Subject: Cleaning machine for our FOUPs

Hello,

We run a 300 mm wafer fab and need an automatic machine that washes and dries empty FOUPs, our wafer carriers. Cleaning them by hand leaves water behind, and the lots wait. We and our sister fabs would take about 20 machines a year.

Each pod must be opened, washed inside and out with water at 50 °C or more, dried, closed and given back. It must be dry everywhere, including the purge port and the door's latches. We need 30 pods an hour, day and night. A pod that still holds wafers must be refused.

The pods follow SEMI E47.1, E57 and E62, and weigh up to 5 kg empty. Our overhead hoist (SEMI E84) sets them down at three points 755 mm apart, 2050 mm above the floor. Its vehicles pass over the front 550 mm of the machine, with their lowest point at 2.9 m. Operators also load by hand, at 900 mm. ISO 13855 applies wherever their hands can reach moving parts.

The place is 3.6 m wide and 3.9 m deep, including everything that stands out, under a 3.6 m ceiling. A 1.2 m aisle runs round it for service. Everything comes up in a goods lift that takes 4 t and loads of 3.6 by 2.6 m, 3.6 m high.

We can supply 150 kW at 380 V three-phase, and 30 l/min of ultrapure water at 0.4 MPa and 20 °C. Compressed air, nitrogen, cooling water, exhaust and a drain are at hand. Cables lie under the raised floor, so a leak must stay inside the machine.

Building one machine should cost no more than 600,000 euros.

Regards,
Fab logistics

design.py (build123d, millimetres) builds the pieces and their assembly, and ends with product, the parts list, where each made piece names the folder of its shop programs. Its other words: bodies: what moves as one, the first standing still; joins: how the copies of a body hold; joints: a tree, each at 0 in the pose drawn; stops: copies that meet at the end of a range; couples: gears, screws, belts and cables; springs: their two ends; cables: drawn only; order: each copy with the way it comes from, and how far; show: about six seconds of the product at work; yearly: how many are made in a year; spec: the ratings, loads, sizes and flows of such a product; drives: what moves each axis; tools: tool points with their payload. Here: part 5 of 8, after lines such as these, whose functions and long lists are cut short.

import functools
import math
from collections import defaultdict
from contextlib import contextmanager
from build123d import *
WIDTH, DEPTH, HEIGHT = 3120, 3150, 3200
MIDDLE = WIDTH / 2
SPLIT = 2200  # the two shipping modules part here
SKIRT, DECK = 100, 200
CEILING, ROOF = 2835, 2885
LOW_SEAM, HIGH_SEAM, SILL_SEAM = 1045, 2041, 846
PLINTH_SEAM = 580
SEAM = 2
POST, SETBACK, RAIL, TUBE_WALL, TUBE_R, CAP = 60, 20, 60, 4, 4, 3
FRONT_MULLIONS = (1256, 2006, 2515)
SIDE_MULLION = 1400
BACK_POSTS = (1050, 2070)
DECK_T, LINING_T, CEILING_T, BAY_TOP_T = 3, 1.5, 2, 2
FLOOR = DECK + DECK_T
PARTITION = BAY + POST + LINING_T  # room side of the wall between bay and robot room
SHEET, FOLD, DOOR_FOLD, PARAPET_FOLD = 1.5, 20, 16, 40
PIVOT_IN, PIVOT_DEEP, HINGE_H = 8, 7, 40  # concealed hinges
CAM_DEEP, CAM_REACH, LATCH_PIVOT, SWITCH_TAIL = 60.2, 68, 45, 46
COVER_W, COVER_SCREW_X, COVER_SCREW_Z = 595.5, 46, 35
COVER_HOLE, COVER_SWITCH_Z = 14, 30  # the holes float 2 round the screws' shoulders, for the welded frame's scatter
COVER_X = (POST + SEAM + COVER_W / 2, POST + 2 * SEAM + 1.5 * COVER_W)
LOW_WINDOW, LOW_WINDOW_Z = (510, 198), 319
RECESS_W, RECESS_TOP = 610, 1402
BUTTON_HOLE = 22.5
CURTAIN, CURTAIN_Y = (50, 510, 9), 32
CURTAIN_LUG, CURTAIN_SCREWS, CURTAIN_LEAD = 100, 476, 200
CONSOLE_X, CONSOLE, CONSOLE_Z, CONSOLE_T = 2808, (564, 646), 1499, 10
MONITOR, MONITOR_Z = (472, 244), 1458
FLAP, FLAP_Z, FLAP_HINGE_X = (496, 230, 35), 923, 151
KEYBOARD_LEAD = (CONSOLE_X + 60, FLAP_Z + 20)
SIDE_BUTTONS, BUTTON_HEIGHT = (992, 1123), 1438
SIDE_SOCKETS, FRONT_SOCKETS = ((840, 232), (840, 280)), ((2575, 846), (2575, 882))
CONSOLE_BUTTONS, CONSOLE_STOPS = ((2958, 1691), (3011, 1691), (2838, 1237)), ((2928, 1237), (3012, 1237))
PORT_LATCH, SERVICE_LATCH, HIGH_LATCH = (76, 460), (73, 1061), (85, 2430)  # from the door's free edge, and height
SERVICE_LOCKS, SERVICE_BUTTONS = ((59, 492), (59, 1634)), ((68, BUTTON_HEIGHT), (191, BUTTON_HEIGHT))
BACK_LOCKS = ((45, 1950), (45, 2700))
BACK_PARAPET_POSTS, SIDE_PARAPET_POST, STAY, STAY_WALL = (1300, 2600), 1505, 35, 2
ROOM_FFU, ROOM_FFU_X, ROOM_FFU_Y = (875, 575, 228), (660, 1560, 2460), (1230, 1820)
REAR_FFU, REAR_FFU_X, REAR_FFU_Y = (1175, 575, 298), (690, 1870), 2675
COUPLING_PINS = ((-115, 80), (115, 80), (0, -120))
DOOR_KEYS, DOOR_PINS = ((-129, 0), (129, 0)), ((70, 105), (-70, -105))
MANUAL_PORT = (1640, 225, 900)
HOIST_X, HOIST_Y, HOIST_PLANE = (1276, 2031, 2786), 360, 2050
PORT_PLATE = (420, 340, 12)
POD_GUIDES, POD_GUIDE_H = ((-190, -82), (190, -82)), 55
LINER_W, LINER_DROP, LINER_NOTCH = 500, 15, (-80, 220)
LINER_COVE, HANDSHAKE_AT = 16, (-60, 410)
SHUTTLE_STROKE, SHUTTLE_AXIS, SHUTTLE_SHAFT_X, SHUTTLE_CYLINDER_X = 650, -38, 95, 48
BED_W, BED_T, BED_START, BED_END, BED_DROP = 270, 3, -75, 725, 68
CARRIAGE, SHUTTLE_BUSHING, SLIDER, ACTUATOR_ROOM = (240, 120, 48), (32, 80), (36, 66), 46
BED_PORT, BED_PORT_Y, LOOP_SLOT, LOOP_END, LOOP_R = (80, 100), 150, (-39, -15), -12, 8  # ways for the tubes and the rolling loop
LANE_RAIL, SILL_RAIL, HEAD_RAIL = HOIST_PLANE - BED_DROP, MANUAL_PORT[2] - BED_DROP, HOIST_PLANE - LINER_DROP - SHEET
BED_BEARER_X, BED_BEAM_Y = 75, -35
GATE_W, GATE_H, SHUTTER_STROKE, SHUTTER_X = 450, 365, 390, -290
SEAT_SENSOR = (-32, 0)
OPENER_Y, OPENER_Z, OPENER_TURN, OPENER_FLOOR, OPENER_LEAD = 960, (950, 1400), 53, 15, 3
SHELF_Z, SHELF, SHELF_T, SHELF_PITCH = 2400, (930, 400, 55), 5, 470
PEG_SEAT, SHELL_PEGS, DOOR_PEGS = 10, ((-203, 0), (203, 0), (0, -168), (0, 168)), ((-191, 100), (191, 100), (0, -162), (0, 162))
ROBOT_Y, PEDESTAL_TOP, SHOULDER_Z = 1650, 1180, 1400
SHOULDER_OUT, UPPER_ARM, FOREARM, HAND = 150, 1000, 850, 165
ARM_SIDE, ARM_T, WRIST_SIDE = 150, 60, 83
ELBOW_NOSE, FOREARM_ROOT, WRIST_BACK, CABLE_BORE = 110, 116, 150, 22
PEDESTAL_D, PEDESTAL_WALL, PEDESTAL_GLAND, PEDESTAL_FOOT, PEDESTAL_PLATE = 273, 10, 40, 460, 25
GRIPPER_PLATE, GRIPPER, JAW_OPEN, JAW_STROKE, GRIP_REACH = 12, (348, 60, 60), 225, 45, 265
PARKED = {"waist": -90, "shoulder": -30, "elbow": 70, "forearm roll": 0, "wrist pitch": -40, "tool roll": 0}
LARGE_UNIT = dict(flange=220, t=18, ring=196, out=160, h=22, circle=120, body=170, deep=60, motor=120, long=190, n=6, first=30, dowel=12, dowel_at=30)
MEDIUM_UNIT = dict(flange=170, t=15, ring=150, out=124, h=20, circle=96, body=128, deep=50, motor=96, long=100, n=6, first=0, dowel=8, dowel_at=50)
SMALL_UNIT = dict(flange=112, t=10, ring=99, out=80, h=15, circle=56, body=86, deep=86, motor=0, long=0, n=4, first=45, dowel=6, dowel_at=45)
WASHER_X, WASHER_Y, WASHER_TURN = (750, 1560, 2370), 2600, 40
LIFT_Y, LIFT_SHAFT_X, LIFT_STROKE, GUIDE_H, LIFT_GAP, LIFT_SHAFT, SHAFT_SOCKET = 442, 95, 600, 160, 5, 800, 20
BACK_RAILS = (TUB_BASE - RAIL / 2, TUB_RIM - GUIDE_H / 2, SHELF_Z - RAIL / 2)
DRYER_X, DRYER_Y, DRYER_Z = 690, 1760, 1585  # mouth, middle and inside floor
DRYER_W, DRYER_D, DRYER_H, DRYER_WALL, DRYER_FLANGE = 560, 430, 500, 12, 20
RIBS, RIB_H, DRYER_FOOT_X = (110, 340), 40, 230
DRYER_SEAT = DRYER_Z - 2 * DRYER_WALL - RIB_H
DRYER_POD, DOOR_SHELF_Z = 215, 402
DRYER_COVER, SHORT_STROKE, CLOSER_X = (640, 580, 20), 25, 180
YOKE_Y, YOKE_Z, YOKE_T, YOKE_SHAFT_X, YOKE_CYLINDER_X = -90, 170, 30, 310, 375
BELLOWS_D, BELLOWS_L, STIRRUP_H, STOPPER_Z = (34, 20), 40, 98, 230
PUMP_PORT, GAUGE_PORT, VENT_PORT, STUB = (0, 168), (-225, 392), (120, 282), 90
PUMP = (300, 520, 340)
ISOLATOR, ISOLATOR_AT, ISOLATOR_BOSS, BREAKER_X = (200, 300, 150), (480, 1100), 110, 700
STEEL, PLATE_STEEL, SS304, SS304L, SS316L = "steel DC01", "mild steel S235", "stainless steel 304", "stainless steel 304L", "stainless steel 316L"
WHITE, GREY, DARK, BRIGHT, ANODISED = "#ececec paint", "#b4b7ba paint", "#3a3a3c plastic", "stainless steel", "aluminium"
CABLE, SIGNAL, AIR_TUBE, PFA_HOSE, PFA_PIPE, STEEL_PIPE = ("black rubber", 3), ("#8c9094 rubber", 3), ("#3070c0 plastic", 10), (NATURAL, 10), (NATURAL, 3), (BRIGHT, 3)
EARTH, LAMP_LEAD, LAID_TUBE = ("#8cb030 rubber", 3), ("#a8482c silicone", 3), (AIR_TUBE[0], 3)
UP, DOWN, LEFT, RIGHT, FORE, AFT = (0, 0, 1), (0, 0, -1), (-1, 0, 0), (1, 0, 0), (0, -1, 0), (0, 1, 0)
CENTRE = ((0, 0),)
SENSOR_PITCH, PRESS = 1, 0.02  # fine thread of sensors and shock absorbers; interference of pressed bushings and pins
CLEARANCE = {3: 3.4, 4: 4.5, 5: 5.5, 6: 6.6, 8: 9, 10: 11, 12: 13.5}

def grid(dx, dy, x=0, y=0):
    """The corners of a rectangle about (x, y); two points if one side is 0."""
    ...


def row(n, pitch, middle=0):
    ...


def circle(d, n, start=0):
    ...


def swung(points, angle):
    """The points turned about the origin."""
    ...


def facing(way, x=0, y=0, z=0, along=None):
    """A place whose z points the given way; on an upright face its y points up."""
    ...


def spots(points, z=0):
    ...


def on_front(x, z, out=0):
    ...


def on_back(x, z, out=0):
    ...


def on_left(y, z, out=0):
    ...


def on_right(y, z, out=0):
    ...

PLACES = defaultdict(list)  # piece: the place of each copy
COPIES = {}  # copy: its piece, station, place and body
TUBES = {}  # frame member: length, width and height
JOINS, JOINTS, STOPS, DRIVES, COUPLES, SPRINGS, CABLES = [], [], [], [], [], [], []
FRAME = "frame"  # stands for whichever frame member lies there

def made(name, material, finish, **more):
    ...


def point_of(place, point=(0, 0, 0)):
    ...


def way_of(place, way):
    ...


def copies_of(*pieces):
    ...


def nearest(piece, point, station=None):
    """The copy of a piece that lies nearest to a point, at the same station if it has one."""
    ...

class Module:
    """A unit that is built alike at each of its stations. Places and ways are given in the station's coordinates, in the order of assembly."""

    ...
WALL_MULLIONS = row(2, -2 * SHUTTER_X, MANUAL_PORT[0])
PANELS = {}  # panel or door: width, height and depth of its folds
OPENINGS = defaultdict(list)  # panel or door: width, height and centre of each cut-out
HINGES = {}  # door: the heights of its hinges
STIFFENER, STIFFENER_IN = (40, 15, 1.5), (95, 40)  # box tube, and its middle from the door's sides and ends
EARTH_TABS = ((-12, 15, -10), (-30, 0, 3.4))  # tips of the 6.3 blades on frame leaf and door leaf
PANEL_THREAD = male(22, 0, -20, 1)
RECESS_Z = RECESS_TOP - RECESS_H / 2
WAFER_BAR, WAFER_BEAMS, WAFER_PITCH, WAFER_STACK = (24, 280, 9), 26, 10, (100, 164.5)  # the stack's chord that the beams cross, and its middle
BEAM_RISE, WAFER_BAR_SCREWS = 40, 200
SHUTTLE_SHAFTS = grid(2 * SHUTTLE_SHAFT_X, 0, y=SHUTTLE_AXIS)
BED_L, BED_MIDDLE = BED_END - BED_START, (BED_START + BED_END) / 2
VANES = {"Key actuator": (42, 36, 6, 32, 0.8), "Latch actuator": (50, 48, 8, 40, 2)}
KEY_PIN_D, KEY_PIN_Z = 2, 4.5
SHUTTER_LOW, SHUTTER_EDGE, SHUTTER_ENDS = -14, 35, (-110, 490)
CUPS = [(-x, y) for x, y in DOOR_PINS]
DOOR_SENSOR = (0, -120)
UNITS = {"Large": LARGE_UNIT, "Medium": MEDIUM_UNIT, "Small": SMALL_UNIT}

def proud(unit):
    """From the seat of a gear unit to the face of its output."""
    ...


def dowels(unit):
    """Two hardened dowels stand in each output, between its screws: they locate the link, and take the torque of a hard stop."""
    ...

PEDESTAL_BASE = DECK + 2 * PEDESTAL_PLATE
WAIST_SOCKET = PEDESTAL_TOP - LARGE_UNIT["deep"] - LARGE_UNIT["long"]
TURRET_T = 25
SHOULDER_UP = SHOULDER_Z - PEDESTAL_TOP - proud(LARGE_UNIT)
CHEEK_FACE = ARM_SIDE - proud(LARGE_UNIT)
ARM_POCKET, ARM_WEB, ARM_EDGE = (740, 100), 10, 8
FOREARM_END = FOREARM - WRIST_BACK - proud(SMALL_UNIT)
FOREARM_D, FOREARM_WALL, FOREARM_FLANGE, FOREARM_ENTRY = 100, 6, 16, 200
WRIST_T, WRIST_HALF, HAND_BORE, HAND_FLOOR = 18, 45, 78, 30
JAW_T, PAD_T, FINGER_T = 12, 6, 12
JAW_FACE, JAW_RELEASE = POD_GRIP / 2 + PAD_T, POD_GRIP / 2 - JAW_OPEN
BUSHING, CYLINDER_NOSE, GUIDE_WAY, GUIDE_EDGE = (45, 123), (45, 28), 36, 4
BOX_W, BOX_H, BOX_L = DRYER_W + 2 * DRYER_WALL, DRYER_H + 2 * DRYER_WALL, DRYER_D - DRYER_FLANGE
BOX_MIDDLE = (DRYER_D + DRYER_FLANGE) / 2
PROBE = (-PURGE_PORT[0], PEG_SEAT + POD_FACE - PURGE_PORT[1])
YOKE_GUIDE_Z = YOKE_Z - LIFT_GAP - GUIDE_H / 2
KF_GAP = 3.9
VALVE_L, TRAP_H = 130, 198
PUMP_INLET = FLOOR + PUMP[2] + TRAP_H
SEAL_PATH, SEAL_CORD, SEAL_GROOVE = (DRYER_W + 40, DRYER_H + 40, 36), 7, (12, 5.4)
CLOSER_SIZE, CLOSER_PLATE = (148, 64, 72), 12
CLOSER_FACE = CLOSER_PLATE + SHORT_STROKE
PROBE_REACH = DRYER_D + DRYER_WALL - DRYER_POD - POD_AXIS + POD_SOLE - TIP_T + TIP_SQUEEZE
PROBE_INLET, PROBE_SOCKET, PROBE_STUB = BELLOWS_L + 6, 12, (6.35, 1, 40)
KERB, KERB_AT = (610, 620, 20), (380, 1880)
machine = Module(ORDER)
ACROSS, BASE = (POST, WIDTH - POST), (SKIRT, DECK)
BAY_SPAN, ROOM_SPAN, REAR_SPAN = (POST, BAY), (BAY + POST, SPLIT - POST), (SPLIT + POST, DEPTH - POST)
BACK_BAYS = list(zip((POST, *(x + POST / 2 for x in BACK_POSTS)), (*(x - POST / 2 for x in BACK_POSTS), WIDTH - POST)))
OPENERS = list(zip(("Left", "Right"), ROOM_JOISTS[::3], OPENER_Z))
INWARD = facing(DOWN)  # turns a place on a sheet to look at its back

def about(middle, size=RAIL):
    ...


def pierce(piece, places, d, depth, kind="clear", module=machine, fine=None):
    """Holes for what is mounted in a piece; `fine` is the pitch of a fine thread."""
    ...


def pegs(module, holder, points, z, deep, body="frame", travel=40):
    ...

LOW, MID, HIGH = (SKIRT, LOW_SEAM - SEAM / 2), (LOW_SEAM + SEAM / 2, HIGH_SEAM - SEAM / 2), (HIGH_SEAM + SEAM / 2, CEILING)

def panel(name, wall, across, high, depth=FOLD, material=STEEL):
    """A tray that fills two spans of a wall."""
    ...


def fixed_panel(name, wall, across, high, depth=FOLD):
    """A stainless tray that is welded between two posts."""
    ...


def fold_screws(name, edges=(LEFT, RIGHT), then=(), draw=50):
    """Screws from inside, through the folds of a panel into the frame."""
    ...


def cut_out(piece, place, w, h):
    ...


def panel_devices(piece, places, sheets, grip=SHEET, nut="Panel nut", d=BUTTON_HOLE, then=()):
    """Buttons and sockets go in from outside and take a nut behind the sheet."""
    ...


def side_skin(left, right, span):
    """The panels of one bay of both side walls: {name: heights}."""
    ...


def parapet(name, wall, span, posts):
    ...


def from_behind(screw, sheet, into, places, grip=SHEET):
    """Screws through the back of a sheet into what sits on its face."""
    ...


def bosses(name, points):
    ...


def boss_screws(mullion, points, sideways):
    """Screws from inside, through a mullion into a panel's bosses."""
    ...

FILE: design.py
def console():
    points = [(FRONT_MULLIONS[2] + 16, z) for z in (SKIRT + 200, LOW_SEAM, HIGH_SEAM - 200)]
    sheets, grip = ["Console plate", "Console panel"], CONSOLE_T + SHEET
    pin = on_front(CONSOLE_X, FLAP_Z, FLAP[2] + 4)
    flap = on_front(CONSOLE_X, FLAP_Z + 2 + FLAP[1] / 2, FLAP[2])
    with machine.aside("console", FORE, 80):
        panel("Console panel", on_front, (FRONT_MULLIONS[2] + SEAM / 2, WIDTH - POST), (SKIRT, MID[1]))
        bosses("Console panel", points)
        machine.put("Console plate", on_front(CONSOLE_X, CONSOLE_Z, CONSOLE_T), FORE)
        from_behind("Button screw M4x6", "Console panel", "Console plate", [on_front(x, z) for x, z in grid(CONSOLE[0] - 100, CONSOLE[1] - 36, CONSOLE_X, CONSOLE_Z)])
        for sheet in sheets:
            cut_out(sheet, on_front(CONSOLE_X, MONITOR_Z), MONITOR[0] - 16, MONITOR[1] - 16)
            cut_out(sheet, on_front(CONSOLE_X, MONITOR_Z - MONITOR[1] / 2 - 19), MONITOR[0], CONSOLE_T)
        machine.put("Monitor", on_front(CONSOLE_X, MONITOR_Z, CONSOLE_T), FORE, clamp="Console plate")
        for piece, centres in (("Black button", CONSOLE_BUTTONS), ("Stop button", CONSOLE_STOPS)):  # the plate is too thick for panel nuts, and is tapped
            heads = [on_front(x, z, CONSOLE_T) for x, z in centres]
            pierce("Console plate", heads, PANEL_THREAD[0]["d"], CONSOLE_T, "tap", fine=PANEL_THREAD[0]["pitch"])
            pierce("Console panel", heads, BUTTON_HOLE, grip)
            machine.put(piece, heads, FORE)
        panel_devices("Earth socket", [on_front(x, z) for x, z in FRONT_SOCKETS], ["Console panel"], nut="Nut M10", d=10.5)
        pierce("Console panel", [on_front(*KEYBOARD_LEAD)], 20, SHEET)
        machine.put("Cable grommet", on_front(*KEYBOARD_LEAD), FORE, snap="Console panel")
        machine.put("Flap ledge", on_front(CONSOLE_X, FLAP_Z - 14), FORE)
        from_behind("Button screw M5x10", "Console panel", "Flap ledge", [on_front(x, FLAP_Z - 14) for x in row(2, 400, CONSOLE_X)])
        with machine.aside("flap", FORE):
            machine.put("Keyboard flap", flap, body="flap")
            machine.put("Flap stop", pin, FORE, body="flap", weld="Keyboard flap")
            machine.put("Flap handle", flap * Pos(0, 80), FORE, body="flap")
            from_behind("Button screw M4x10", "Keyboard flap", "Flap handle", [flap * end for end in spots(grid(104, 0, y=80))], 2)
            machine.put("Keyboard", flap * Pos(0, -8, -2) * INWARD, AFT, body="flap", glue="Keyboard flap")
        machine.unit({"Flap hinge fixed leaf": "frame", "Flap hinge moving leaf": "flap"}, [pin * Pos(u, 0) for u in row(2, 2 * FLAP_HINGE_X)], FORE)
        machine.screw("Button screw M4x10", "Flap hinge fixed leaf", "Flap ledge", grid(32, 0, y=-15), -1, 3)
        machine.screw("Button screw M4x6", "Flap hinge moving leaf", "Keyboard flap", grid(32, 0, y=16), -1, 3)
    boss_screws("Right front mullion", points, -150)
    fold_screws("Console panel", (RIGHT,), [(0, 120, 0), (-800, 0, 0)])
    machine.joint("flap", "hinge", "frame", "flap", point_of(pin), RIGHT, (0, 90), holds_by=("Flap hinge fixed leaf", "Flap hinge moving leaf"),
                  stops=(("Keyboard flap", "Console panel"), ("Flap stop", "Flap ledge")))

def door(station, name, wall, across, high, hinges, latch, switch, flipped=False, kind="Latch", locks=(), buttons=(), via=(), framed=False):
    """A door in its own coordinates: hinged at +x, z outward. Latch, locks and buttons are (distance from the free edge, height)."""
    w, h, middle = across[1] - across[0], high[1] - high[0], sum(high) / 2
    place = wall(sum(across) / 2, middle) * Rot(0, 0, 180 * flipped)
    leaf = Module(machine.steps[""], {station: place})
    gasket = f"{name} gasket"

    def at(edge, z, out=0):
        return Pos(edge - w / 2, (middle - z) if flipped else (z - middle), out)

    pivots = [at(w - PIVOT_IN, z, -PIVOT_DEEP) for z in hinges]
    PANELS[name], HINGES[name] = (w, h, DOOR_FOLD), [pivot.position.Y for pivot in pivots]
    OPENINGS[name] = [(26, 122, tuple(point_of(at(*latch))[:2]))]
    made(name, STEEL, WHITE)
    made(gasket, "foam", "#9a9c9e rubber")
    pierce(FRAME, [at(16, switch, -SETBACK)], 12, TUBE_WALL, "tap", leaf, SENSOR_PITCH)
    pierce(FRAME, [at(16, switch, -POST) * INWARD], 10, TUBE_WALL, module=leaf)
    leaf.put("Door switch", at(16, switch, -SETBACK))
    leaf.unit({"Hinge frame leaf": "frame", "Hinge door leaf": "leaf"}, pivots)
    JOINS.extend([hinge, nearest(FRAME, point_of(COPIES[hinge]["place"], (0, 0, -SETBACK))), "weld"] for hinge in leaf.here("Hinge frame leaf", station))
    catches = {"latch": (at(*latch) * Pos(0, LATCH_PIVOT), f"{kind} case", f"{kind} handle")}
    catches.update({f"lock {k + 1}": (at(*lock), "Cam lock case", "Cam lock spindle") for k, lock in enumerate(locks)})
    with leaf.aside("leaf", UP, 90):
        leaf.put(name, body="leaf")
        if framed:
            leaf.put("Door stile", spots(grid(w - 2 * STIFFENER_IN[0], 0), -SHEET), DOWN, body="leaf", weld=name)
            leaf.put("Door rung", [Pos(0, v, -SHEET) * Rot(0, 0, 90) for v in row(3, h / 2 - STIFFENER_IN[1])], DOWN, body="leaf", weld=name)
            JOINS.extend([rung, stile, "weld"] for rung in leaf.here("Door rung", station) for stile in leaf.here("Door stile", station))
        leaf.put(gasket, way=DOWN, body="leaf", glue=name)
        for catch, (spot, case, spindle) in catches.items():
            leaf.unit({case: "leaf", spindle: catch}, spot, UP, 80, **({"clamp": name} if catch == "latch" else {}))
        holes = [at(*spot) for spot in (*locks, *buttons)]
        if buttons:
            leaf.put("Stop button", holes[len(locks):], body="leaf")
        if holes:
            pierce(name, holes, BUTTON_HOLE, SHEET, module=leaf)
            leaf.put("Panel nut", [hole * Pos(0, 0, -SHEET) * INWARD for hole in holes], DOWN, 80, "leaf")
    leaf.join("Hinge door leaf", weld=name)
    (x0, y0, z0), (x1, y1, z1) = EARTH_TABS
    leaf.at({station: place * pivots[0]}).line(3, EARTH, (x0, y0, z0), (x1 - 30, y0, z0), (x1 - 30, y1, z1, "leaf"), (x1, y1, z1, "leaf"))
    leaf.joint("swing", "hinge", "frame", "leaf", point_of(pivots[0]), AFT, (0, 90), holds_by="hand")
    STOPS.append({"joint": f"{station} swing", "at": 0, "between": [copies_of(gasket)[-1], nearest(FRAME, point_of(place * at(16, switch, -SETBACK)))]})
    STOPS.append({"joint": f"{station} swing", "at": 90, "between": [copies_of(part)[-1] for part in ("Hinge door leaf", "Hinge frame leaf")]})
    for catch, (spot, case, spindle) in catches.items():
        cam = spot * Pos(0, 0, -CAM_DEEP - 3)
        start = point_of(place * cam)
        over_buffer = start[1] > SPLIT and start[2] > SHELF_Z
        moves = [way_of(place.inverse(), move) for move in moves_to(start, via[1:] if over_buffer else via)]
        leaf.put("Latch cam", cam, DOWN, 25, catch, moves)
        leaf.put("Button screw M5x10", cam * INWARD, DOWN, 25, catch, moves)
        leaf.joint(catch, "hinge", "leaf", catch, point_of(spot), UP, holds_by=(case, spindle))
    JOINTS[-1 - len(catches)]["after"] = {f"{station} {catch}": 90 for catch in catches}


def moves_to(start, stations):
    """Straight moves from a point through (axis, coordinate) in turn."""
    return [tuple((value - start[k]) * (k == "xyz".index(axis)) for k in range(3)) for axis, value in stations]


def gap(span):
    return (span[0] + SEAM / 2, span[1] - SEAM / 2)


def doors():
    front_way = (("z", 720), ("x", COVER_X[1]))
    door("port door", "Port door", on_front, gap(FRONT_MULLIONS[:2]), (SKIRT, SILL_SEAM - SEAM / 2), (280, 700), PORT_LATCH, 680, True, via=front_way)
    door("service door", "Service door", on_front, gap(FRONT_MULLIONS[1:]), (SKIRT, MID[1]), (450, 1700), SERVICE_LATCH, 1800,
         kind="Key latch", locks=SERVICE_LOCKS, buttons=SERVICE_BUTTONS, via=front_way)
    behind, before = (SIDE_MULLION + SEAM / 2, ROOM_SPAN[1] - SEAM), (ROOM_SPAN[0] + SEAM, SIDE_MULLION - SEAM / 2)
    door("high door", "High door", on_left, behind, (HIGH[0], CEILING - SEAM), (2180, 2700), HIGH_LATCH, 2700, True, via=(("x", 1000), ("y", ROOM_FFU_Y[0])))
    for station, span, flipped in (("front room door", before, True), ("rear room door", behind, False)):
        middle = (SKIRT + MID[1]) / 2
        door(station, "Room door", on_right, span, (SKIRT, MID[1]), row(2, 1300, middle), (75, middle), 1800, flipped, via=(("y", ROOM_FFU_Y[0]), ("x", ROOM_FFU_X[2])))
    for k, (start, end) in enumerate(BACK_BAYS):
        door(f"back door {k + 1}", "Back door", on_back, (start + SEAM, end - SEAM), (PLINTH_SEAM + SEAM / 2, CEILING - SEAM), BACK_RAILS[::2], (45, 1150), BACK_RAILS[0],
             locks=BACK_LOCKS, via=(("z", 2200), ("y", REAR_FFU_Y), ("x", REAR_FFU_X[0])), framed=True)


def cover_panels():
    """Each cover over the live plate has its interlock in the rail between them."""
    switches = [on_front(x, z, -SETBACK) for x in COVER_X for z in row(2, 2 * COVER_SWITCH_Z, LOW_SEAM)]
    pierce(FRAME, switches, 12, TUBE_WALL, "tap", fine=SENSOR_PITCH)
    pierce(FRAME, [switch * Pos(0, 0, SETBACK - POST) * INWARD for switch in switches], 10, TUBE_WALL)
    machine.put("Door switch", switches, FORE)
    for x in COVER_X:
        with machine.aside(f"low cover {COVER_X.index(x) + 1}", FORE):
            panel("Low cover", on_front, about(x, COVER_W), LOW)
            pane = on_front(x, LOW_WINDOW_Z, -SHEET) * INWARD
            cut_out("Low cover", on_front(x, LOW_WINDOW_Z), *LOW_WINDOW)
            machine.put("Low window", pane, AFT, glue="Low cover")
        panel("High cover", on_front, about(x, COVER_W), MID)
    for name, high in (("Low cover", LOW), ("High cover", MID)):
        heads = [on_front(u, z) for x in COVER_X for u, z in grid(COVER_W - 2 * COVER_SCREW_X, PANELS[name][1] - 2 * COVER_SCREW_Z, x, sum(high) / 2)]
        pierce(name, heads, COVER_HOLE, SHEET)
        pierce(FRAME, [head * Pos(0, 0, -SETBACK) for head in heads], 8, TUBE_WALL, "tap")
        machine.put("Cover screw", heads, FORE, 35)


def service_stops():
    """Stop buttons where a fitter works: in a post of the back wall, in one of the right wall, and inside the robot room."""
    for place, skin in ((on_back(BACK_POSTS[0], BUTTON_HEIGHT), 0), (on_right(SPLIT - POST / 2, BUTTON_HEIGHT), 0), (facing(AFT, WALL_MULLIONS[1], PARTITION, BUTTON_HEIGHT), LINING_T)):
        if skin:
            pierce("Lower partition", [place], BUTTON_HOLE, skin)
        pierce(FRAME, [place * Pos(0, 0, -skin)], PANEL_THREAD[0]["d"], TUBE_WALL, "tap", fine=PANEL_THREAD[0]["pitch"])
        pierce(FRAME, [place * Pos(0, 0, -skin - POST) * INWARD], 10, TUBE_WALL)
        machine.put("Stop button", place, way_of(place, UP))


def isolator():
    """The fab's supply comes here first; its handle is on the right wall."""
    place = on_right(*ISOLATOR_AT, -SHEET)
    machine.unit({"Isolator case": "frame", "Isolator handle": "isolator"}, place, LEFT, 100)
    pierce("Bay right panel", [on_right(*ISOLATOR_AT)], ISOLATOR_BOSS + 1, SHEET)
    local = PLACES["Bay right panel"][0].inverse() * place
    machine.screw("Button screw M6x12", "Bay right panel", "Isolator case", [point_of(local, (u, v, 0))[:2] for u, v in grid(ISOLATOR[0] - 40, ISOLATOR[1] - 40)[::3]], 0, SHEET)
    machine.joint("isolator", "hinge", "frame", "isolator", point_of(place), RIGHT, (0, 90), holds_by=("Isolator case", "Isolator handle"), stops=[("Isolator handle", "Isolator case")] * 2)


def rear_module_skin():
    for name, high in (("Wash middle panel", MID), ("Wash top panel", HIGH)):
        fixed_panel(name, on_left, REAR_SPAN, high)
    for hand, bay in zip(("Left", "Middle", "Right"), BACK_BAYS):
        fixed_panel(f"{hand} plinth panel", on_back, bay, (SKIRT, PLINTH_SEAM - SEAM / 2))
    for wall in (on_left, on_right):
        fixed_panel("Wash parapet", wall, REAR_SPAN, (ROOF, HEIGHT), PARAPET_FOLD)
    parapet("Long parapet", on_back, ACROSS, BACK_PARAPET_POSTS)
    side_skin({"Wash low panel": LOW}, {"Wash right panel": (SKIRT, CEILING)}, REAR_SPAN)  # these come off for the boiler and the water heater


# ---------------------------------------------------------------- load lanes and openers
LANES = {"manual": Pos(*MANUAL_PORT), **{f"hoist {k + 1}": Pos(x, HOIST_Y, HOIST_PLANE) for k, x in enumerate(HOIST_X)}}


def turning_key(module, name, on, spot, key="Latch key", actuator="Latch actuator", turn=0):
    """A T key on a vane actuator under a plate; its head lies along y, open. The actuator is mounted turned by `turn`."""
    drive, shaft, torque = spot * Rot(0, 0, turn), f"{actuator} shaft", VANES[actuator][4]
    with module.aside(f"{name} drive", DOWN, 30):
        module.unit({actuator: on, shaft: name}, drive)
        module.put(key, spot, UP, 30, name)
        module.put("Key pin", drive * facing(RIGHT, z=KEY_PIN_Z), way_of(drive, RIGHT), 20, name, press=(key, shaft))
    module.joint(name, "hinge", on, name, point_of(spot), UP, (0, 90), (actuator, shaft), rated=torque, peak=1.25 * torque, speed=180)


STOP_VALVE_AT = (MANUAL_PORT[0] - BED_BEARER_X, MANUAL_PORT[1] + BED_PORT_Y, SILL_RAIL - RAIL)  # under the operator's lane, close to its cylinder


def load_lanes():
    lane = Module(machine.steps[""], LANES)
    hoists, plate_t = lane.only(*list(LANES)[1:]), PORT_PLATE[2]
    bed = facing(DOWN, 0, BED_MIDDLE, -BED_DROP, along=LEFT)
    lane.put("Shuttle bed", bed, AFT)
    JOINS.extend(["Shuttle bed-1", bearer, "weld"] for bearer in copies_of("Lane bearer"))
    hoists.join("Shuttle bed", weld=("Front lane beam", "Wall lane beam"))
    ends = [facing(AFT, -SHUTTLE_CYLINDER_X, BED_START, SHUTTLE_AXIS), facing(FORE, -SHUTTLE_CYLINDER_X, BED_END, SHUTTLE_AXIS)]
    pierce("Shuttle bed", ends, 12, BED_T, "tap", lane, SENSOR_PITCH)
    for end in ends:
        lane.put("Shock absorber", end, way_of(end, UP), 40, then=[(0, 0, 120)])
    with lane.aside("carriage", UP, 70):
        with lane.aside("plate"):
            lane.put("Port plate", body="shuttle")
            lane.put("Coupling pin", spots(COUPLING_PINS), body="shuttle", press="Port plate")
            lane.put("Seat sensor", Pos(*SEAT_SENSOR, 1), body="shuttle")
            pierce("Port plate", spots(POD_GUIDES), 6, plate_t, "tap", lane)
            lane.put("Pod guide", spots(POD_GUIDES), body="shuttle")
            turning_key(lane, "pod lock", "shuttle", Pos(0, 0, -plate_t), "Lock key", "Key actuator", 90)
            lane.screw("Cap screw M4x12", "Port plate", "Key actuator", grid(VANES["Key actuator"][3], 0), 0, plate_t - 5, sunk=5)
        lane.put("Shuttle carriage", way=DOWN, body="shuttle")
        lane.screw("Cap screw M6x12", "Port plate", "Shuttle carriage", [(-65, 0), (18, -45), (18, 45)], 0, plate_t - 7, sunk=7)
        lane.put("Shuttle bushing", [facing(AFT, x, 0, z) for x, z in SHUTTLE_SHAFTS], AFT, 120, "shuttle", press="Shuttle carriage")
        lane.put("Shuttle shaft", [facing(AFT, x, BED_START, z) for x, z in SHUTTLE_SHAFTS], AFT, 150)
        lane.unit({"Shuttle slider": "shuttle", "Shuttle cylinder": "frame"}, Pos(SHUTTLE_CYLINDER_X, 0, SHUTTLE_AXIS), AFT, 150)
        underside = plate_t + CARRIAGE[2]
        lane.screw("Button screw M4x10", "Shuttle carriage", "Shuttle slider", CENTRE, facing(DOWN, SHUTTLE_CYLINDER_X, 0, -underside), underside + SHUTTLE_AXIS - SLIDER[0] / 2)
        pierce("Shuttle carriage", [facing(DOWN, SHUTTLE_CYLINDER_X, 0, -underside)], CLEARANCE[4], 6, module=lane)
    for some, way, then in ((lane.only("manual"), FORE, ()), (hoists, FORE, [(0, 0, -200)]), (lane, AFT, ())):
        face = bed.inverse() * facing(way, 0, BED_MIDDLE + way[1] * (BED_L / 2 + BED_T), SHUTTLE_AXIS)
        some.screw("Cap screw M8x16", "Shuttle bed", "Shuttle shaft", grid(2 * SHUTTLE_SHAFT_X, 0), face, BED_T, then=then)
        some.screw("Button screw M6x12", "Shuttle bed", "Shuttle cylinder", [(-way[1] * SHUTTLE_CYLINDER_X, 0)], face, BED_T, then=then)
    lane.joint("shuttle", "slide", "frame", "shuttle", (0, 0, SHUTTLE_AXIS), AFT, (0, SHUTTLE_STROKE), ("Shuttle cylinder", "Shuttle slider"),
               [("Shuttle carriage", "Shock absorber")] * 2, after={"shutter": SHUTTER_STROKE}, rated=150, peak=200, speed=300)

    plate_device("Shuttle stop valve", FRAME, [facing(DOWN, *STOP_VALVE_AT)], [(0, 0, -100)])
    for name, origin in LANES.items():
        x, _, z = point_of(origin)
        gate = Module(machine.steps[""], {name: Pos(x, PARTITION, z)})
        gate.unit({"Shutter cylinder": "frame", "Shutter slider": "shutter"}, Pos(SHUTTER_X, 0), AFT)
        gate.screw("Cap screw M6x40", "Shutter cylinder", FRAME, [(0, -98), (0, 480)], facing(AFT, y=30), 30 + LINING_T, between="Lower partition" if name == "manual" else "Upper partition")
        gate.put("Shutter", way=AFT, body="shutter")
        gate.screw("Button screw M5x10", "Shutter", "Shutter slider", grid(0, 50, 17, SHUTTER_LOW + 40), facing(RIGHT, SHUTTER_X + SHUTTER_EDGE + 2), 2)
        gate.joint("shutter", "slide", "frame", "shutter", (SHUTTER_X + 20, 17, SHUTTER_LOW + 40), UP, (0, SHUTTER_STROKE), ("Shutter cylinder", "Shutter slider"),
                   [("Shutter slider", "Shutter cylinder")] * 2, rated=100, peak=130, speed=300, brake=True)


def port_sensors():
    walls = {"Recess liner": RECESS_W / 2, "Hoist liner": LINER_W / 2}

    def eye(sheet, way):
        return facing(way, -way[0] * walls[sheet], WAFER_STACK[0], WAFER_STACK[1] - way[0] * BEAM_RISE / 2)

    for name, origin in LANES.items():
        port = Module(machine.steps[""], {name: origin})
        sheet = "Recess liner" if name == "manual" else "Hoist liner"
        for way in (RIGHT, LEFT):
            pierce(sheet, [eye(sheet, way)], 10, SHEET, module=port)
            port.put("Wafer sensor", eye(sheet, way), way)
        if name != "manual":
            head = facing(RIGHT, -walls[sheet], *HANDSHAKE_AT)
            pierce(sheet, [head], BUTTON_HOLE, SHEET, module=port)
            port.put("Handshake head", head, RIGHT, snap=sheet)
    for way in (RIGHT, LEFT):
        for sheet in walls:
            machine.screw("Button screw M4x6", sheet, "Wafer sensor", grid(0, WAFER_BAR_SCREWS), eye(sheet, way) * Pos(0, 0, -SHEET) * INWARD, SHEET)
        machine.put("Light curtain", facing(way, MANUAL_PORT[0] - way[0] * RECESS_W / 2, CURTAIN_Y, RECESS_Z, AFT), way)
        outside = facing(tuple(-v for v in way), -way[0] * (RECESS_W / 2 + SHEET), CURTAIN_Y + CURTAIN_LUG - MANUAL_PORT[1], RECESS_Z - MANUAL_PORT[2])
        machine.screw("Button screw M4x6", "Recess liner", "Light curtain", grid(0, CURTAIN_SCREWS), outside, SHEET)


def openers():
    """The upper arm lies on one side of the turret. The right table stands high, so that the arm stays above the right dryer's lift when it lays a door there."""
    for hand, x, z in OPENERS:
        machine.put("Opener seat", Pos(x, OPENER_Y, z - OPENER_FLOOR - 10) * Rot(0, 0, math.copysign(OPENER_TURN, x - MIDDLE)), then=[(0, 270, 0)], weld=f"{hand} opener leg")
    opener = Module(machine.steps[""], {f"opener {k + 1}": seat * Pos(0, 0, OPENER_FLOOR + 10) for k, seat in enumerate(PLACES["Opener seat"])})
    with opener.aside("table", then=[(0, 700, 0)]):
        opener.put("Opener table")
        opener.put("Door pin", spots(DOOR_PINS), press="Opener table")
        opener.put("Suction cup", spots(CUPS))
        opener.put("Seat sensor", Pos(*DOOR_SENSOR, -1))
        for side, key in zip(("left key", "right key"), spots(DOOR_KEYS, -OPENER_FLOOR)):
            turning_key(opener, side, "frame", key)
        opener.screw("Cap screw M4x12", "Opener table", "Latch actuator", [hole for key in DOOR_KEYS for hole in grid(0, VANES["Latch actuator"][3], *key)], 0, OPENER_FLOOR - 8, sunk=8)
    opener.screw("Cap screw M6x16", "Opener table", "Opener seat", circle(116, 3, 90), 0, OPENER_FLOOR - 7, sunk=7, then=[(0, 0, 30), (0, 300, 0)])


# ---------------------------------------------------------------- robot
def robot():
    arm = Module(machine.steps[""], {"robot": Pos(MIDDLE, ROBOT_Y)})
    turret = Pos(0, 0, PEDESTAL_TOP + proud(LARGE_UNIT)) * Rot(0, 0, PARKED["waist"])
    upper = turret * Pos(SHOULDER_OUT, 0, SHOULDER_UP) * Rot(0, PARKED["shoulder"] - 90, 0)
    fore = upper * Pos(UPPER_ARM, 0) * Rot(0, 90 + PARKED["elbow"], 0)
    wrist = fore * Pos(FOREARM - WRIST_BACK, 0) * Rot(PARKED["forearm roll"], 0, 0)
    hand = wrist * Pos(WRIST_BACK, 0) * Rot(0, PARKED["wrist pitch"], 0)
    tool = hand * Pos(HAND, 0) * Rot(PARKED["tool roll"], 0, 0) * facing(RIGHT)
    screws = {"Large": "Cap screw M10x35", "Medium": "Cap screw M8x30", "Small": "Cap screw M6x20"}
    outputs = {}  # axis: the size of its gear unit, and the face of its output

    def axis(name, size, on, face, housing, limits, rated, speed, carried=False):
        """A gear unit whose output has its face at `face`; its case is screwed to the housing, which is the moving link if `carried`."""
        unit, (case, output) = UNITS[size], (name, on) if carried else (on, name)
        outputs[name] = (size, face)
        arm.unit({f"{size} drive case": case, f"{size} drive output": output}, face * Pos(0, 0, -proud(unit)), way_of(face, UP), unit["deep"] + unit["long"] + 10)
        arm.screw(screws[size], f"{size} drive case", housing, circle(unit["ring"], unit["n"], unit["first"]), unit["t"], unit["t"], last=True)
        arm.joint(name, "hinge", on, name, point_of(face), way_of(face, UP), [limit - PARKED[name] for limit in limits], (f"{size} drive case", f"{size} drive output"),
                  rated=rated, peak=2 * rated, speed=speed, brake=True)

    def dowel_holes(link, size, face, depth):
        pierce(link, [face * spot * INWARD for spot in spots(dowels(UNITS[size]))], UNITS[size]["dowel"], depth, module=arm)

    def bolt_circle(unit):
        return circle(unit["circle"], unit["n"])

    with arm.aside("arm", UP, 20):
        arm.put("Pedestal foot", Pos(0, 0, DECK + PEDESTAL_PLATE))
        pierce("Pedestal foot", spots(circle(PEDESTAL_FOOT - 70, 4), PEDESTAL_BASE), 12, PEDESTAL_PLATE, "tap", arm)  # for eye bolts and jacking screws
        arm.put("Pedestal column", Pos(0, 0, PEDESTAL_BASE), weld="Pedestal foot")
        arm.put("Pedestal head", Pos(0, 0, PEDESTAL_TOP - PEDESTAL_PLATE), weld="Pedestal column")
        axis("waist", "Large", "frame", turret, "Pedestal head", (-275, 95), 1200, 100)
        cheek = turret * Pos(SHOULDER_OUT, CHEEK_FACE, SHOULDER_UP)
        with arm.aside("turret"):
            arm.put("Turret base", turret, body="waist")
            arm.put("Turret cheek", cheek, body="waist", weld="Turret base")
            arm.put("Turret gusset", turret * Pos(SHOULDER_OUT, CHEEK_FACE - TURRET_T, TURRET_T), body="waist", weld=("Turret base", "Turret cheek"))
        arm.screw("Cap screw M10x35", "Turret base", "Large drive output", bolt_circle(LARGE_UNIT), TURRET_T, TURRET_T - 5, sunk=5)
        axis("shoulder", "Large", "waist", cheek * facing(AFT, y=proud(LARGE_UNIT)) * Rot(0, 0, PARKED["shoulder"] - 90), "Turret cheek", (-100, 90), 1200, 100)

        sideways = way_of(upper, AFT)
        arm.put("Upper arm", upper * Pos(0, ARM_SIDE), sideways, body="shoulder")
        arm.screw("Cap screw M10x35", "Upper arm", "Large drive output", bolt_circle(LARGE_UNIT), facing(AFT, y=ARM_T), 20, sunk=ARM_T - 20)
        arm.put("Arm cover", upper * facing(AFT, UPPER_ARM / 2, ARM_SIDE + ARM_T), sideways, body="shoulder")
        arm.screw("Button screw M4x10", "Arm cover", "Upper arm", grid(ARM_POCKET[0] + 24, 70), 2, 2)
        with arm.aside("forearm", way_of(upper, FORE)):
            ahead = way_of(fore, RIGHT)
            with arm.aside("forearm tube"):
                arm.put("Forearm root", fore * facing(RIGHT, ELBOW_NOSE), body="elbow")
                arm.put("Forearm tube", fore * facing(RIGHT, ELBOW_NOSE + FOREARM_FLANGE), ahead, body="elbow", weld="Forearm root")
                arm.put("Forearm nose", fore * facing(RIGHT, FOREARM_END - FOREARM_FLANGE), ahead, body="elbow", weld="Forearm tube")
            entry = fore * facing(FORE, FOREARM_ENTRY, -FOREARM_D / 2)
            arm.put("Arm grommet", entry, way_of(entry, UP), 20, "elbow", snap="Forearm tube")
            arm.put("Elbow housing", fore, way_of(fore, LEFT), body="elbow")
            arm.screw("Cap screw M8x30", "Forearm root", "Elbow housing", circle(132, 4, 45), FOREARM_FLANGE, FOREARM_FLANGE)
            axis("elbow", "Medium", "shoulder", fore * facing(AFT, y=ARM_SIDE), "Elbow housing", (-85, 75), 410, 120, carried=True)
        arm.screw("Cap screw M8x30", "Upper arm", "Medium drive output", bolt_circle(MEDIUM_UNIT), facing(AFT, UPPER_ARM, ARM_T), 16, sunk=ARM_T - 16)

        axis("forearm roll", "Small", "elbow", wrist * facing(RIGHT), "Forearm nose", (-180, 180), 87, 180)
        arm.put("Wrist bracket", wrist, ahead, body="forearm roll")
        arm.screw("Cap screw M6x30", "Wrist bracket", "Small drive output", bolt_circle(SMALL_UNIT), facing(RIGHT, WRIST_T), WRIST_T)
        with arm.aside("hand", way_of(hand, FORE)):
            arm.put("Hand housing", hand, body="wrist pitch")
            axis("wrist pitch", "Small", "forearm roll", hand * facing(AFT, y=WRIST_SIDE), "Hand housing", (-125, 125), 87, 180, carried=True)
            axis("tool roll", "Small", "wrist pitch", tool, "Hand housing", (-180, 180), 87, 180)
        arm.screw("Cap screw M6x20", "Wrist bracket", "Small drive output", swung(bolt_circle(SMALL_UNIT), PARKED["wrist pitch"]),
                  facing(AFT, WRIST_BACK, WRIST_SIDE + WRIST_T), WRIST_T - 7, sunk=7)

        outward, palm = way_of(tool, UP), tool * Pos(0, 0, GRIPPER_PLATE)
        arm.put("Gripper plate", tool, outward, body="tool roll")
        arm.screw("Cap screw M6x12", "Gripper plate", "Small drive output", bolt_circle(SMALL_UNIT), GRIPPER_PLATE, GRIPPER_PLATE - 7, sunk=7)
        arm.unit({"Gripper body": "tool roll", "Left jaw": "left jaw", "Right jaw": "right jaw"}, palm, outward)
        arm.screw("Cap screw M6x20", "Gripper plate", "Gripper body", grid(140, 36), INWARD, GRIPPER_PLATE)
        for jaw, way, turn in (("left jaw", LEFT, 180), ("right jaw", RIGHT, 0)):
            finger = palm * facing(way, way[0] * JAW_FACE)
            arm.put("Gripper finger", finger, way_of(finger, UP), body=jaw)
            arm.screw("Cap screw M6x20", "Gripper finger", jaw.capitalize(), grid(0, 40, y=GRIPPER[2] / 2), FINGER_T, FINGER_T, last=True)
            arm.put("Finger pad", finger * Pos(0, GRIP_REACH - GRIPPER_PLATE, -PAD_T) * Rot(0, 0, turn), way_of(finger, DOWN), body=jaw)
            arm.screw("Cap screw M4x12", "Gripper finger", "Finger pad", grid(0, 50, y=GRIP_REACH - GRIPPER_PLATE), FINGER_T, FINGER_T - 5, sunk=5, last=True)
            arm.joint(jaw, "slide", "tool roll", jaw, point_of(palm, (0, 0, GRIPPER[2] / 2)), way_of(finger, DOWN), (JAW_RELEASE, JAW_RELEASE + JAW_STROKE),
                      ("Gripper body", jaw.capitalize()), rated=220, peak=290, speed=80, brake=True)
        DRIVES[-1]["with"] = "robot left jaw"
    for link, name, depth in (("Turret base", "waist", TURRET_T), ("Upper arm", "shoulder", 22), ("Upper arm", "elbow", 16),
                              ("Wrist bracket", "forearm roll", WRIST_T), ("Wrist bracket", "wrist pitch", WRIST_T), ("Gripper plate", "tool roll", GRIPPER_PLATE)):
        dowel_holes(link, *outputs[name], depth)
    arm.screw("Cap screw M12x45", "Pedestal foot", "Robot pad", grid(390, 390), PEDESTAL_PLATE, PEDESTAL_PLATE, then=[(0, 0, 30)])
    pod_in_hand(arm, tool)

    # one hybrid cable runs through the hollow shafts, so that each axis only twists it
    outside, inside = ARM_SIDE + ARM_T + 45, -120
    dress = [(turret, "waist", [(0, 0, SHOULDER_UP), (0, -190, SHOULDER_UP), (SHOULDER_OUT, -190, SHOULDER_UP)]),
             (upper, "shoulder", [(0, outside, 0), (UPPER_ARM, outside, 0)]),
             (fore, "elbow", [(0, inside, 0), (FOREARM_ENTRY, inside, 0), (FOREARM_ENTRY, 0, 0)]),
             (wrist, "forearm roll", [(62, 0, 0), (62, -102, 0), (WRIST_BACK, -102, 0)]),
             (hand, "wrist pitch", [(0, WRIST_SIDE - proud(SMALL_UNIT) - SMALL_UNIT["deep"], 0)])]
    arm.line(14, CABLE, (0, 0, WAIST_SOCKET), *[(*point_of(link, point), body) for link, body, points in dress for point in points])
    # in the hand it parts: a lead to the last drive, and a twin tube through that drive's shaft to the gripper
    fork, back = (0, -34, 0), HAND - proud(SMALL_UNIT) - SMALL_UNIT["deep"]
    arm.line(6, CABLE, *((*point_of(hand, point), "wrist pitch") for point in (fork, (back, fork[1], 10))))
    arm.line(3, LAID_TUBE, *((*point_of(hand, point), "wrist pitch") for point in (fork, (back - 5, fork[1], 0), (back - 5, 0, 0))), (*point_of(palm), "tool roll"))


# ---------------------------------------------------------------- vacuum dryers
def lift_guide(module, guide, place, shafts, way=UP, bushing="Lift bushing", long=BUSHING[1]):
    """A guide block with its bushings, and its cylinder screwed in from below."""
    module.put(guide, place, way)
    module.put(bushing, spots(shafts, place.position.Z + GUIDE_H / 2 - long), UP, long + 5, press=guide)
    module.unit({"Lift cylinder": "frame", "Lift rod": "lift"}, place * Pos(0, 0, -GUIDE_H / 2), DOWN, max(GUIDE_H, long + 10) + 10)


def pusher_drive(module, name, piece, wall, place, on):
    """A stem through a wall, sealed by a welded bellows and moved by a cylinder on a stirrup."""
    out = way_of(place, UP)
    module.put("Bellows", place, out, body=on, weld=wall)
    module.put(piece, place, out, 120, name)
    if name == "probe":
        inlet = place * facing(FORE, 0, -PROBE_SOCKET, PROBE_INLET)
        module.put("Probe stub", inlet, way_of(inlet, UP), 20, name, weld=piece)
    module.put("Pusher stirrup", place, out, 80, on, weld=wall)
    module.unit({"Pusher cylinder": on, "Pusher rod": name}, place * Pos(0, 0, STIRRUP_H), out)
    for station, origin in module.stations.items():
        ends = [point_of(origin * place, (0, 0, z)) for z in (0, BELLOWS_L)]
        SPRINGS.append({"copy": nearest("Bellows", ends[0], station), "from": [module.named(station, on), ends[0]], "to": [module.named(station, name), ends[1]]})
    module.joint(name, "slide", on, name, point_of(place), out, (0, SHORT_STROKE), ("Pusher cylinder", "Pusher rod"), [("Pusher rod", "Pusher cylinder")] * 2, rated=115, peak=150, speed=50)


def kf_clamp(module, size, spot, flanges, then=()):
    for jaw, way in (("jaw", LEFT), ("screw jaw", RIGHT)):
        module.put(f"KF{size} clamp {jaw}", spot * Rot(0, 0, -90 * way[0]), way, 40, then=then, clamp=flanges)


DRYERS = {"dryer 1": Pos(DRYER_X, DRYER_Y, DRYER_Z) * Rot(0, 0, 90), "dryer 2": Pos(WIDTH - DRYER_X, DRYER_Y, DRYER_Z) * Rot(0, 0, -90)}
STUB_FACE, VENT_FACE = -DRYER_WALL - STUB, -DRYER_WALL - 35
PURGE_OUTLET = facing(AFT, VENT_PORT[0], VENT_PORT[1] + 30, VENT_FACE - 67)


def dryer_box(dryer):
    dryer.put("Dryer floor")
    dryer.put("Vent diffuser", Pos(*VENT_PORT), weld="Dryer floor")
    dryer.put("Dryer hood", weld="Dryer floor")
    dryer.put("Door shelf", Pos(0, DRYER_POD, DOOR_SHELF_Z), FORE, DRYER_D, weld="Dryer hood")
    walls = ("Dryer floor", "Dryer hood")
    dryer.put("Dryer back", Pos(0, DRYER_D), AFT, weld=walls)
    dryer.put("Dryer flange", way=FORE, weld=walls)
    dryer.put("Dryer rib", [facing(FORE, 0, y, DRYER_H / 2) for y in RIBS], AFT, DRYER_D, weld=walls)
    dryer.put("Dryer foot", Pos(0, BOX_MIDDLE, DRYER_SEAT - DRYER_Z), DOWN)
    JOINS.extend([foot, rib, "weld"] for station in DRYERS for foot in dryer.here("Dryer foot", station) for rib in dryer.here("Dryer rib", station))
    for piece, port, z in (("Pump stub", PUMP_PORT, STUB_FACE), ("Vent stub", VENT_PORT, VENT_FACE)):
        dryer.put(piece, Pos(*port, z), DOWN, weld="Dryer floor")
    gauge = facing(DOWN, *GAUGE_PORT, DRYER_H - STUB_FACE)
    dryer.put("Gauge stub", gauge, weld="Dryer hood")
    dryer.put("Vent valve", Pos(*VENT_PORT, VENT_FACE), DOWN, weld="Vent stub")
    dryer.put("Nitrogen filter", PURGE_OUTLET, AFT, weld="Vent valve")
    pusher_drive(dryer, "probe", "Nitrogen probe", "Dryer back", facing(AFT, PROBE[0], DRYER_D + DRYER_WALL, PROBE[1]), "frame")
    dryer.put("Probe tip", facing(AFT, PROBE[0], DRYER_D + DRYER_WALL - PROBE_REACH, PROBE[1]), FORE, body="probe", snap="Nitrogen probe")
    for way in (LEFT, RIGHT):
        dryer.put("Wall heater", facing(way, way[0] * BOX_W / 2, BOX_MIDDLE, DRYER_H / 2), way, glue="Dryer hood")
    pegs(dryer, "Dryer floor", [(x, DRYER_POD + y) for x, y in SHELL_PEGS], 0, 8)
    pegs(dryer, "Door shelf", [(x, DRYER_POD + y) for x, y in DOOR_PEGS], DOOR_SHELF_Z, SHELF_T)
    ring = Pos(*point_of(gauge, (0, 0, -KF_GAP / 2)))
    dryer.put("KF16 ring", ring, UP, 10)
    dryer.put("Vacuum gauge", gauge * Pos(0, 0, -KF_GAP), UP, 10)
    kf_clamp(dryer, 16, ring, ("Gauge stub", "Vacuum gauge"))

def dryer_cover(dryer):
    """Lifted by two cylinders on a yoke, and pressed home by two more."""
    cover, shafts = facing(FORE, z=DRYER_H / 2), grid(2 * YOKE_SHAFT_X, 0, y=YOKE_Y)
    with dryer.aside("cover", FORE):
        dryer.put("Dryer cover", cover, body="cover")
        pierce("Dryer cover", spots(grid(2 * CLOSER_X, 0, y=7 - DRYER_COVER[2]), (DRYER_H + DRYER_COVER[1]) / 2), 8, 10, "tap", dryer)  # for eye bolts
        pusher_drive(dryer, "stopper", "Pod stopper", "Dryer cover", facing(FORE, 0, -DRYER_COVER[2], STOPPER_Z), "cover")
        dryer.put("Cover O-ring", cover * Pos(0, 0, SEAL_GROOVE[1] / 2), AFT, body="cover", snap="Dryer cover")
        dryer.unit({"Closing cylinder": "lift", "Closing plate": "cover"}, [facing(FORE, x, -DRYER_COVER[2], YOKE_Z + YOKE_T + CLOSER_SIZE[1] / 2) for x in row(2, 2 * CLOSER_X)], FORE)
        dryer.screw("Cap screw M8x20", "Closing plate", "Dryer cover", grid(CLOSER_SIZE[0] + 22, 0), CLOSER_PLATE, CLOSER_PLATE)
    for hand, way, shaft in zip(("Left", "Right"), (LEFT, RIGHT), shafts):
        x = way[0] * YOKE_CYLINDER_X
        lift_guide(dryer, f"{hand} yoke guide", Pos(x, YOKE_Y, YOKE_GUIDE_Z), [shaft], way)
        dryer.screw("Cap screw M10x35", "Dryer flange", f"{hand} yoke guide", grid(0, 110, -x, YOKE_GUIDE_Z), facing(AFT, y=DRYER_FLANGE), DRYER_FLANGE)
    dryer.put("Cover yoke", Pos(0, YOKE_Y, YOKE_Z), FORE, 110, "lift")
    dryer.put("Lift shaft", spots(shafts, YOKE_Z + SHAFT_SOCKET), DOWN, GUIDE_H + 40, "lift")
    dryer.screw("Cap screw M12x30", "Cover yoke", "Lift shaft", grid(2 * YOKE_SHAFT_X, 0), YOKE_T, YOKE_T - SHAFT_SOCKET)
    dryer.screw("Cap screw M12x45", "Cover yoke", "Lift rod", grid(2 * YOKE_CYLINDER_X, 0), YOKE_T, YOKE_T)
    below = DRYER_COVER[2] + CLOSER_FACE + CLOSER_SIZE[2] / 2 + YOKE_Y
    dryer.screw("Cap screw M8x30", "Cover yoke", "Closing cylinder", [(x + u, below) for x in row(2, 2 * CLOSER_X) for u in (-26, 26)], INWARD, YOKE_T - 12, sunk=12)
    dryer.screw("Cap screw M4x55", "Pusher cylinder", "Pusher stirrup", circle(36, 2, 45), 50, 50)
    dryer.joint("cover", "slide", "lift", "cover", (CLOSER_X, -DRYER_COVER[2], DRYER_H / 2), FORE, (0, SHORT_STROKE), ("Closing cylinder", "Closing plate"), rated=1900, peak=2500, speed=50)
    dryer.joint("lift", "slide", "frame", "lift", (YOKE_CYLINDER_X, YOKE_Y, YOKE_Z), UP, (0, LIFT_STROKE), ("Lift cylinder", "Lift rod"),
                [("Lift rod", "Lift cylinder")] * 2, after={"cover": SHORT_STROKE, "stopper": SHORT_STROKE}, rated=3000, peak=4000, speed=200, brake=True)


def dryers():
    dryer = Module(machine.steps[""], DRYERS)
    line = ("Dry pump", "Vacuum hose", "Vacuum valve", "Pump stub")
    rings = [Pos(*PUMP_PORT, z) for z in (PUMP_INLET - DRYER_Z + KF_GAP / 2, STUB_FACE - VALVE_L - 1.5 * KF_GAP, STUB_FACE - KF_GAP / 2)]
    machine.put("Leak sensor", spots(grid(WIDTH - 2 * KERB_AT[0], 0, MIDDLE, DRYER_Y + DRYER_FOOT_X), FLOOR), glue="Room deck")
    dryer.put("Dry pump", Pos(*PUMP_PORT, FLOOR - DRYER_Z), UP, KERB[2] + 5, then=[(0, -640, 0)])
    dryer.screw("Button screw M6x12", "Dry pump", "Room deck", grid(PUMP[0] + 30, 0, y=150), 5, 5, then=[(0, 0, PUMP[2] + 60)])
    for piece, place in (("KF40 ring", rings[0]), ("Vacuum hose", rings[0] * Pos(0, 0, KF_GAP / 2)), ("KF40 ring", rings[1]),
                         ("Vacuum valve", rings[2] * Pos(0, 0, -KF_GAP / 2)), ("KF40 ring", rings[2])):
        dryer.put(piece, place, UP, 10)
    for k in range(2):
        kf_clamp(dryer, 40, rings[k], line[k:k + 2])
    with dryer.aside("chamber", UP, 20, [(0, -640, 0)]):
        dryer_box(dryer)
        dryer_cover(dryer)
    kf_clamp(dryer, 40, rings[2], line[2:], [(0, 0, -250)])
    machine.screw("Cap screw M8x16", "Dryer bearer", "Dryer foot", grid(100, 0, TUBES["Dryer bearer"][0] / 2), Pos(0, 0, -RAIL / 2) * INWARD, TUBE_WALL,
                  sunk=RAIL - TUBE_WALL, then=[(0, 0, -200)])


# ---------------------------------------------------------------- washers
WASHERS = {f"washer {k + 1}": Pos(x, WASHER_Y) for k, x in enumerate(WASHER_X)}
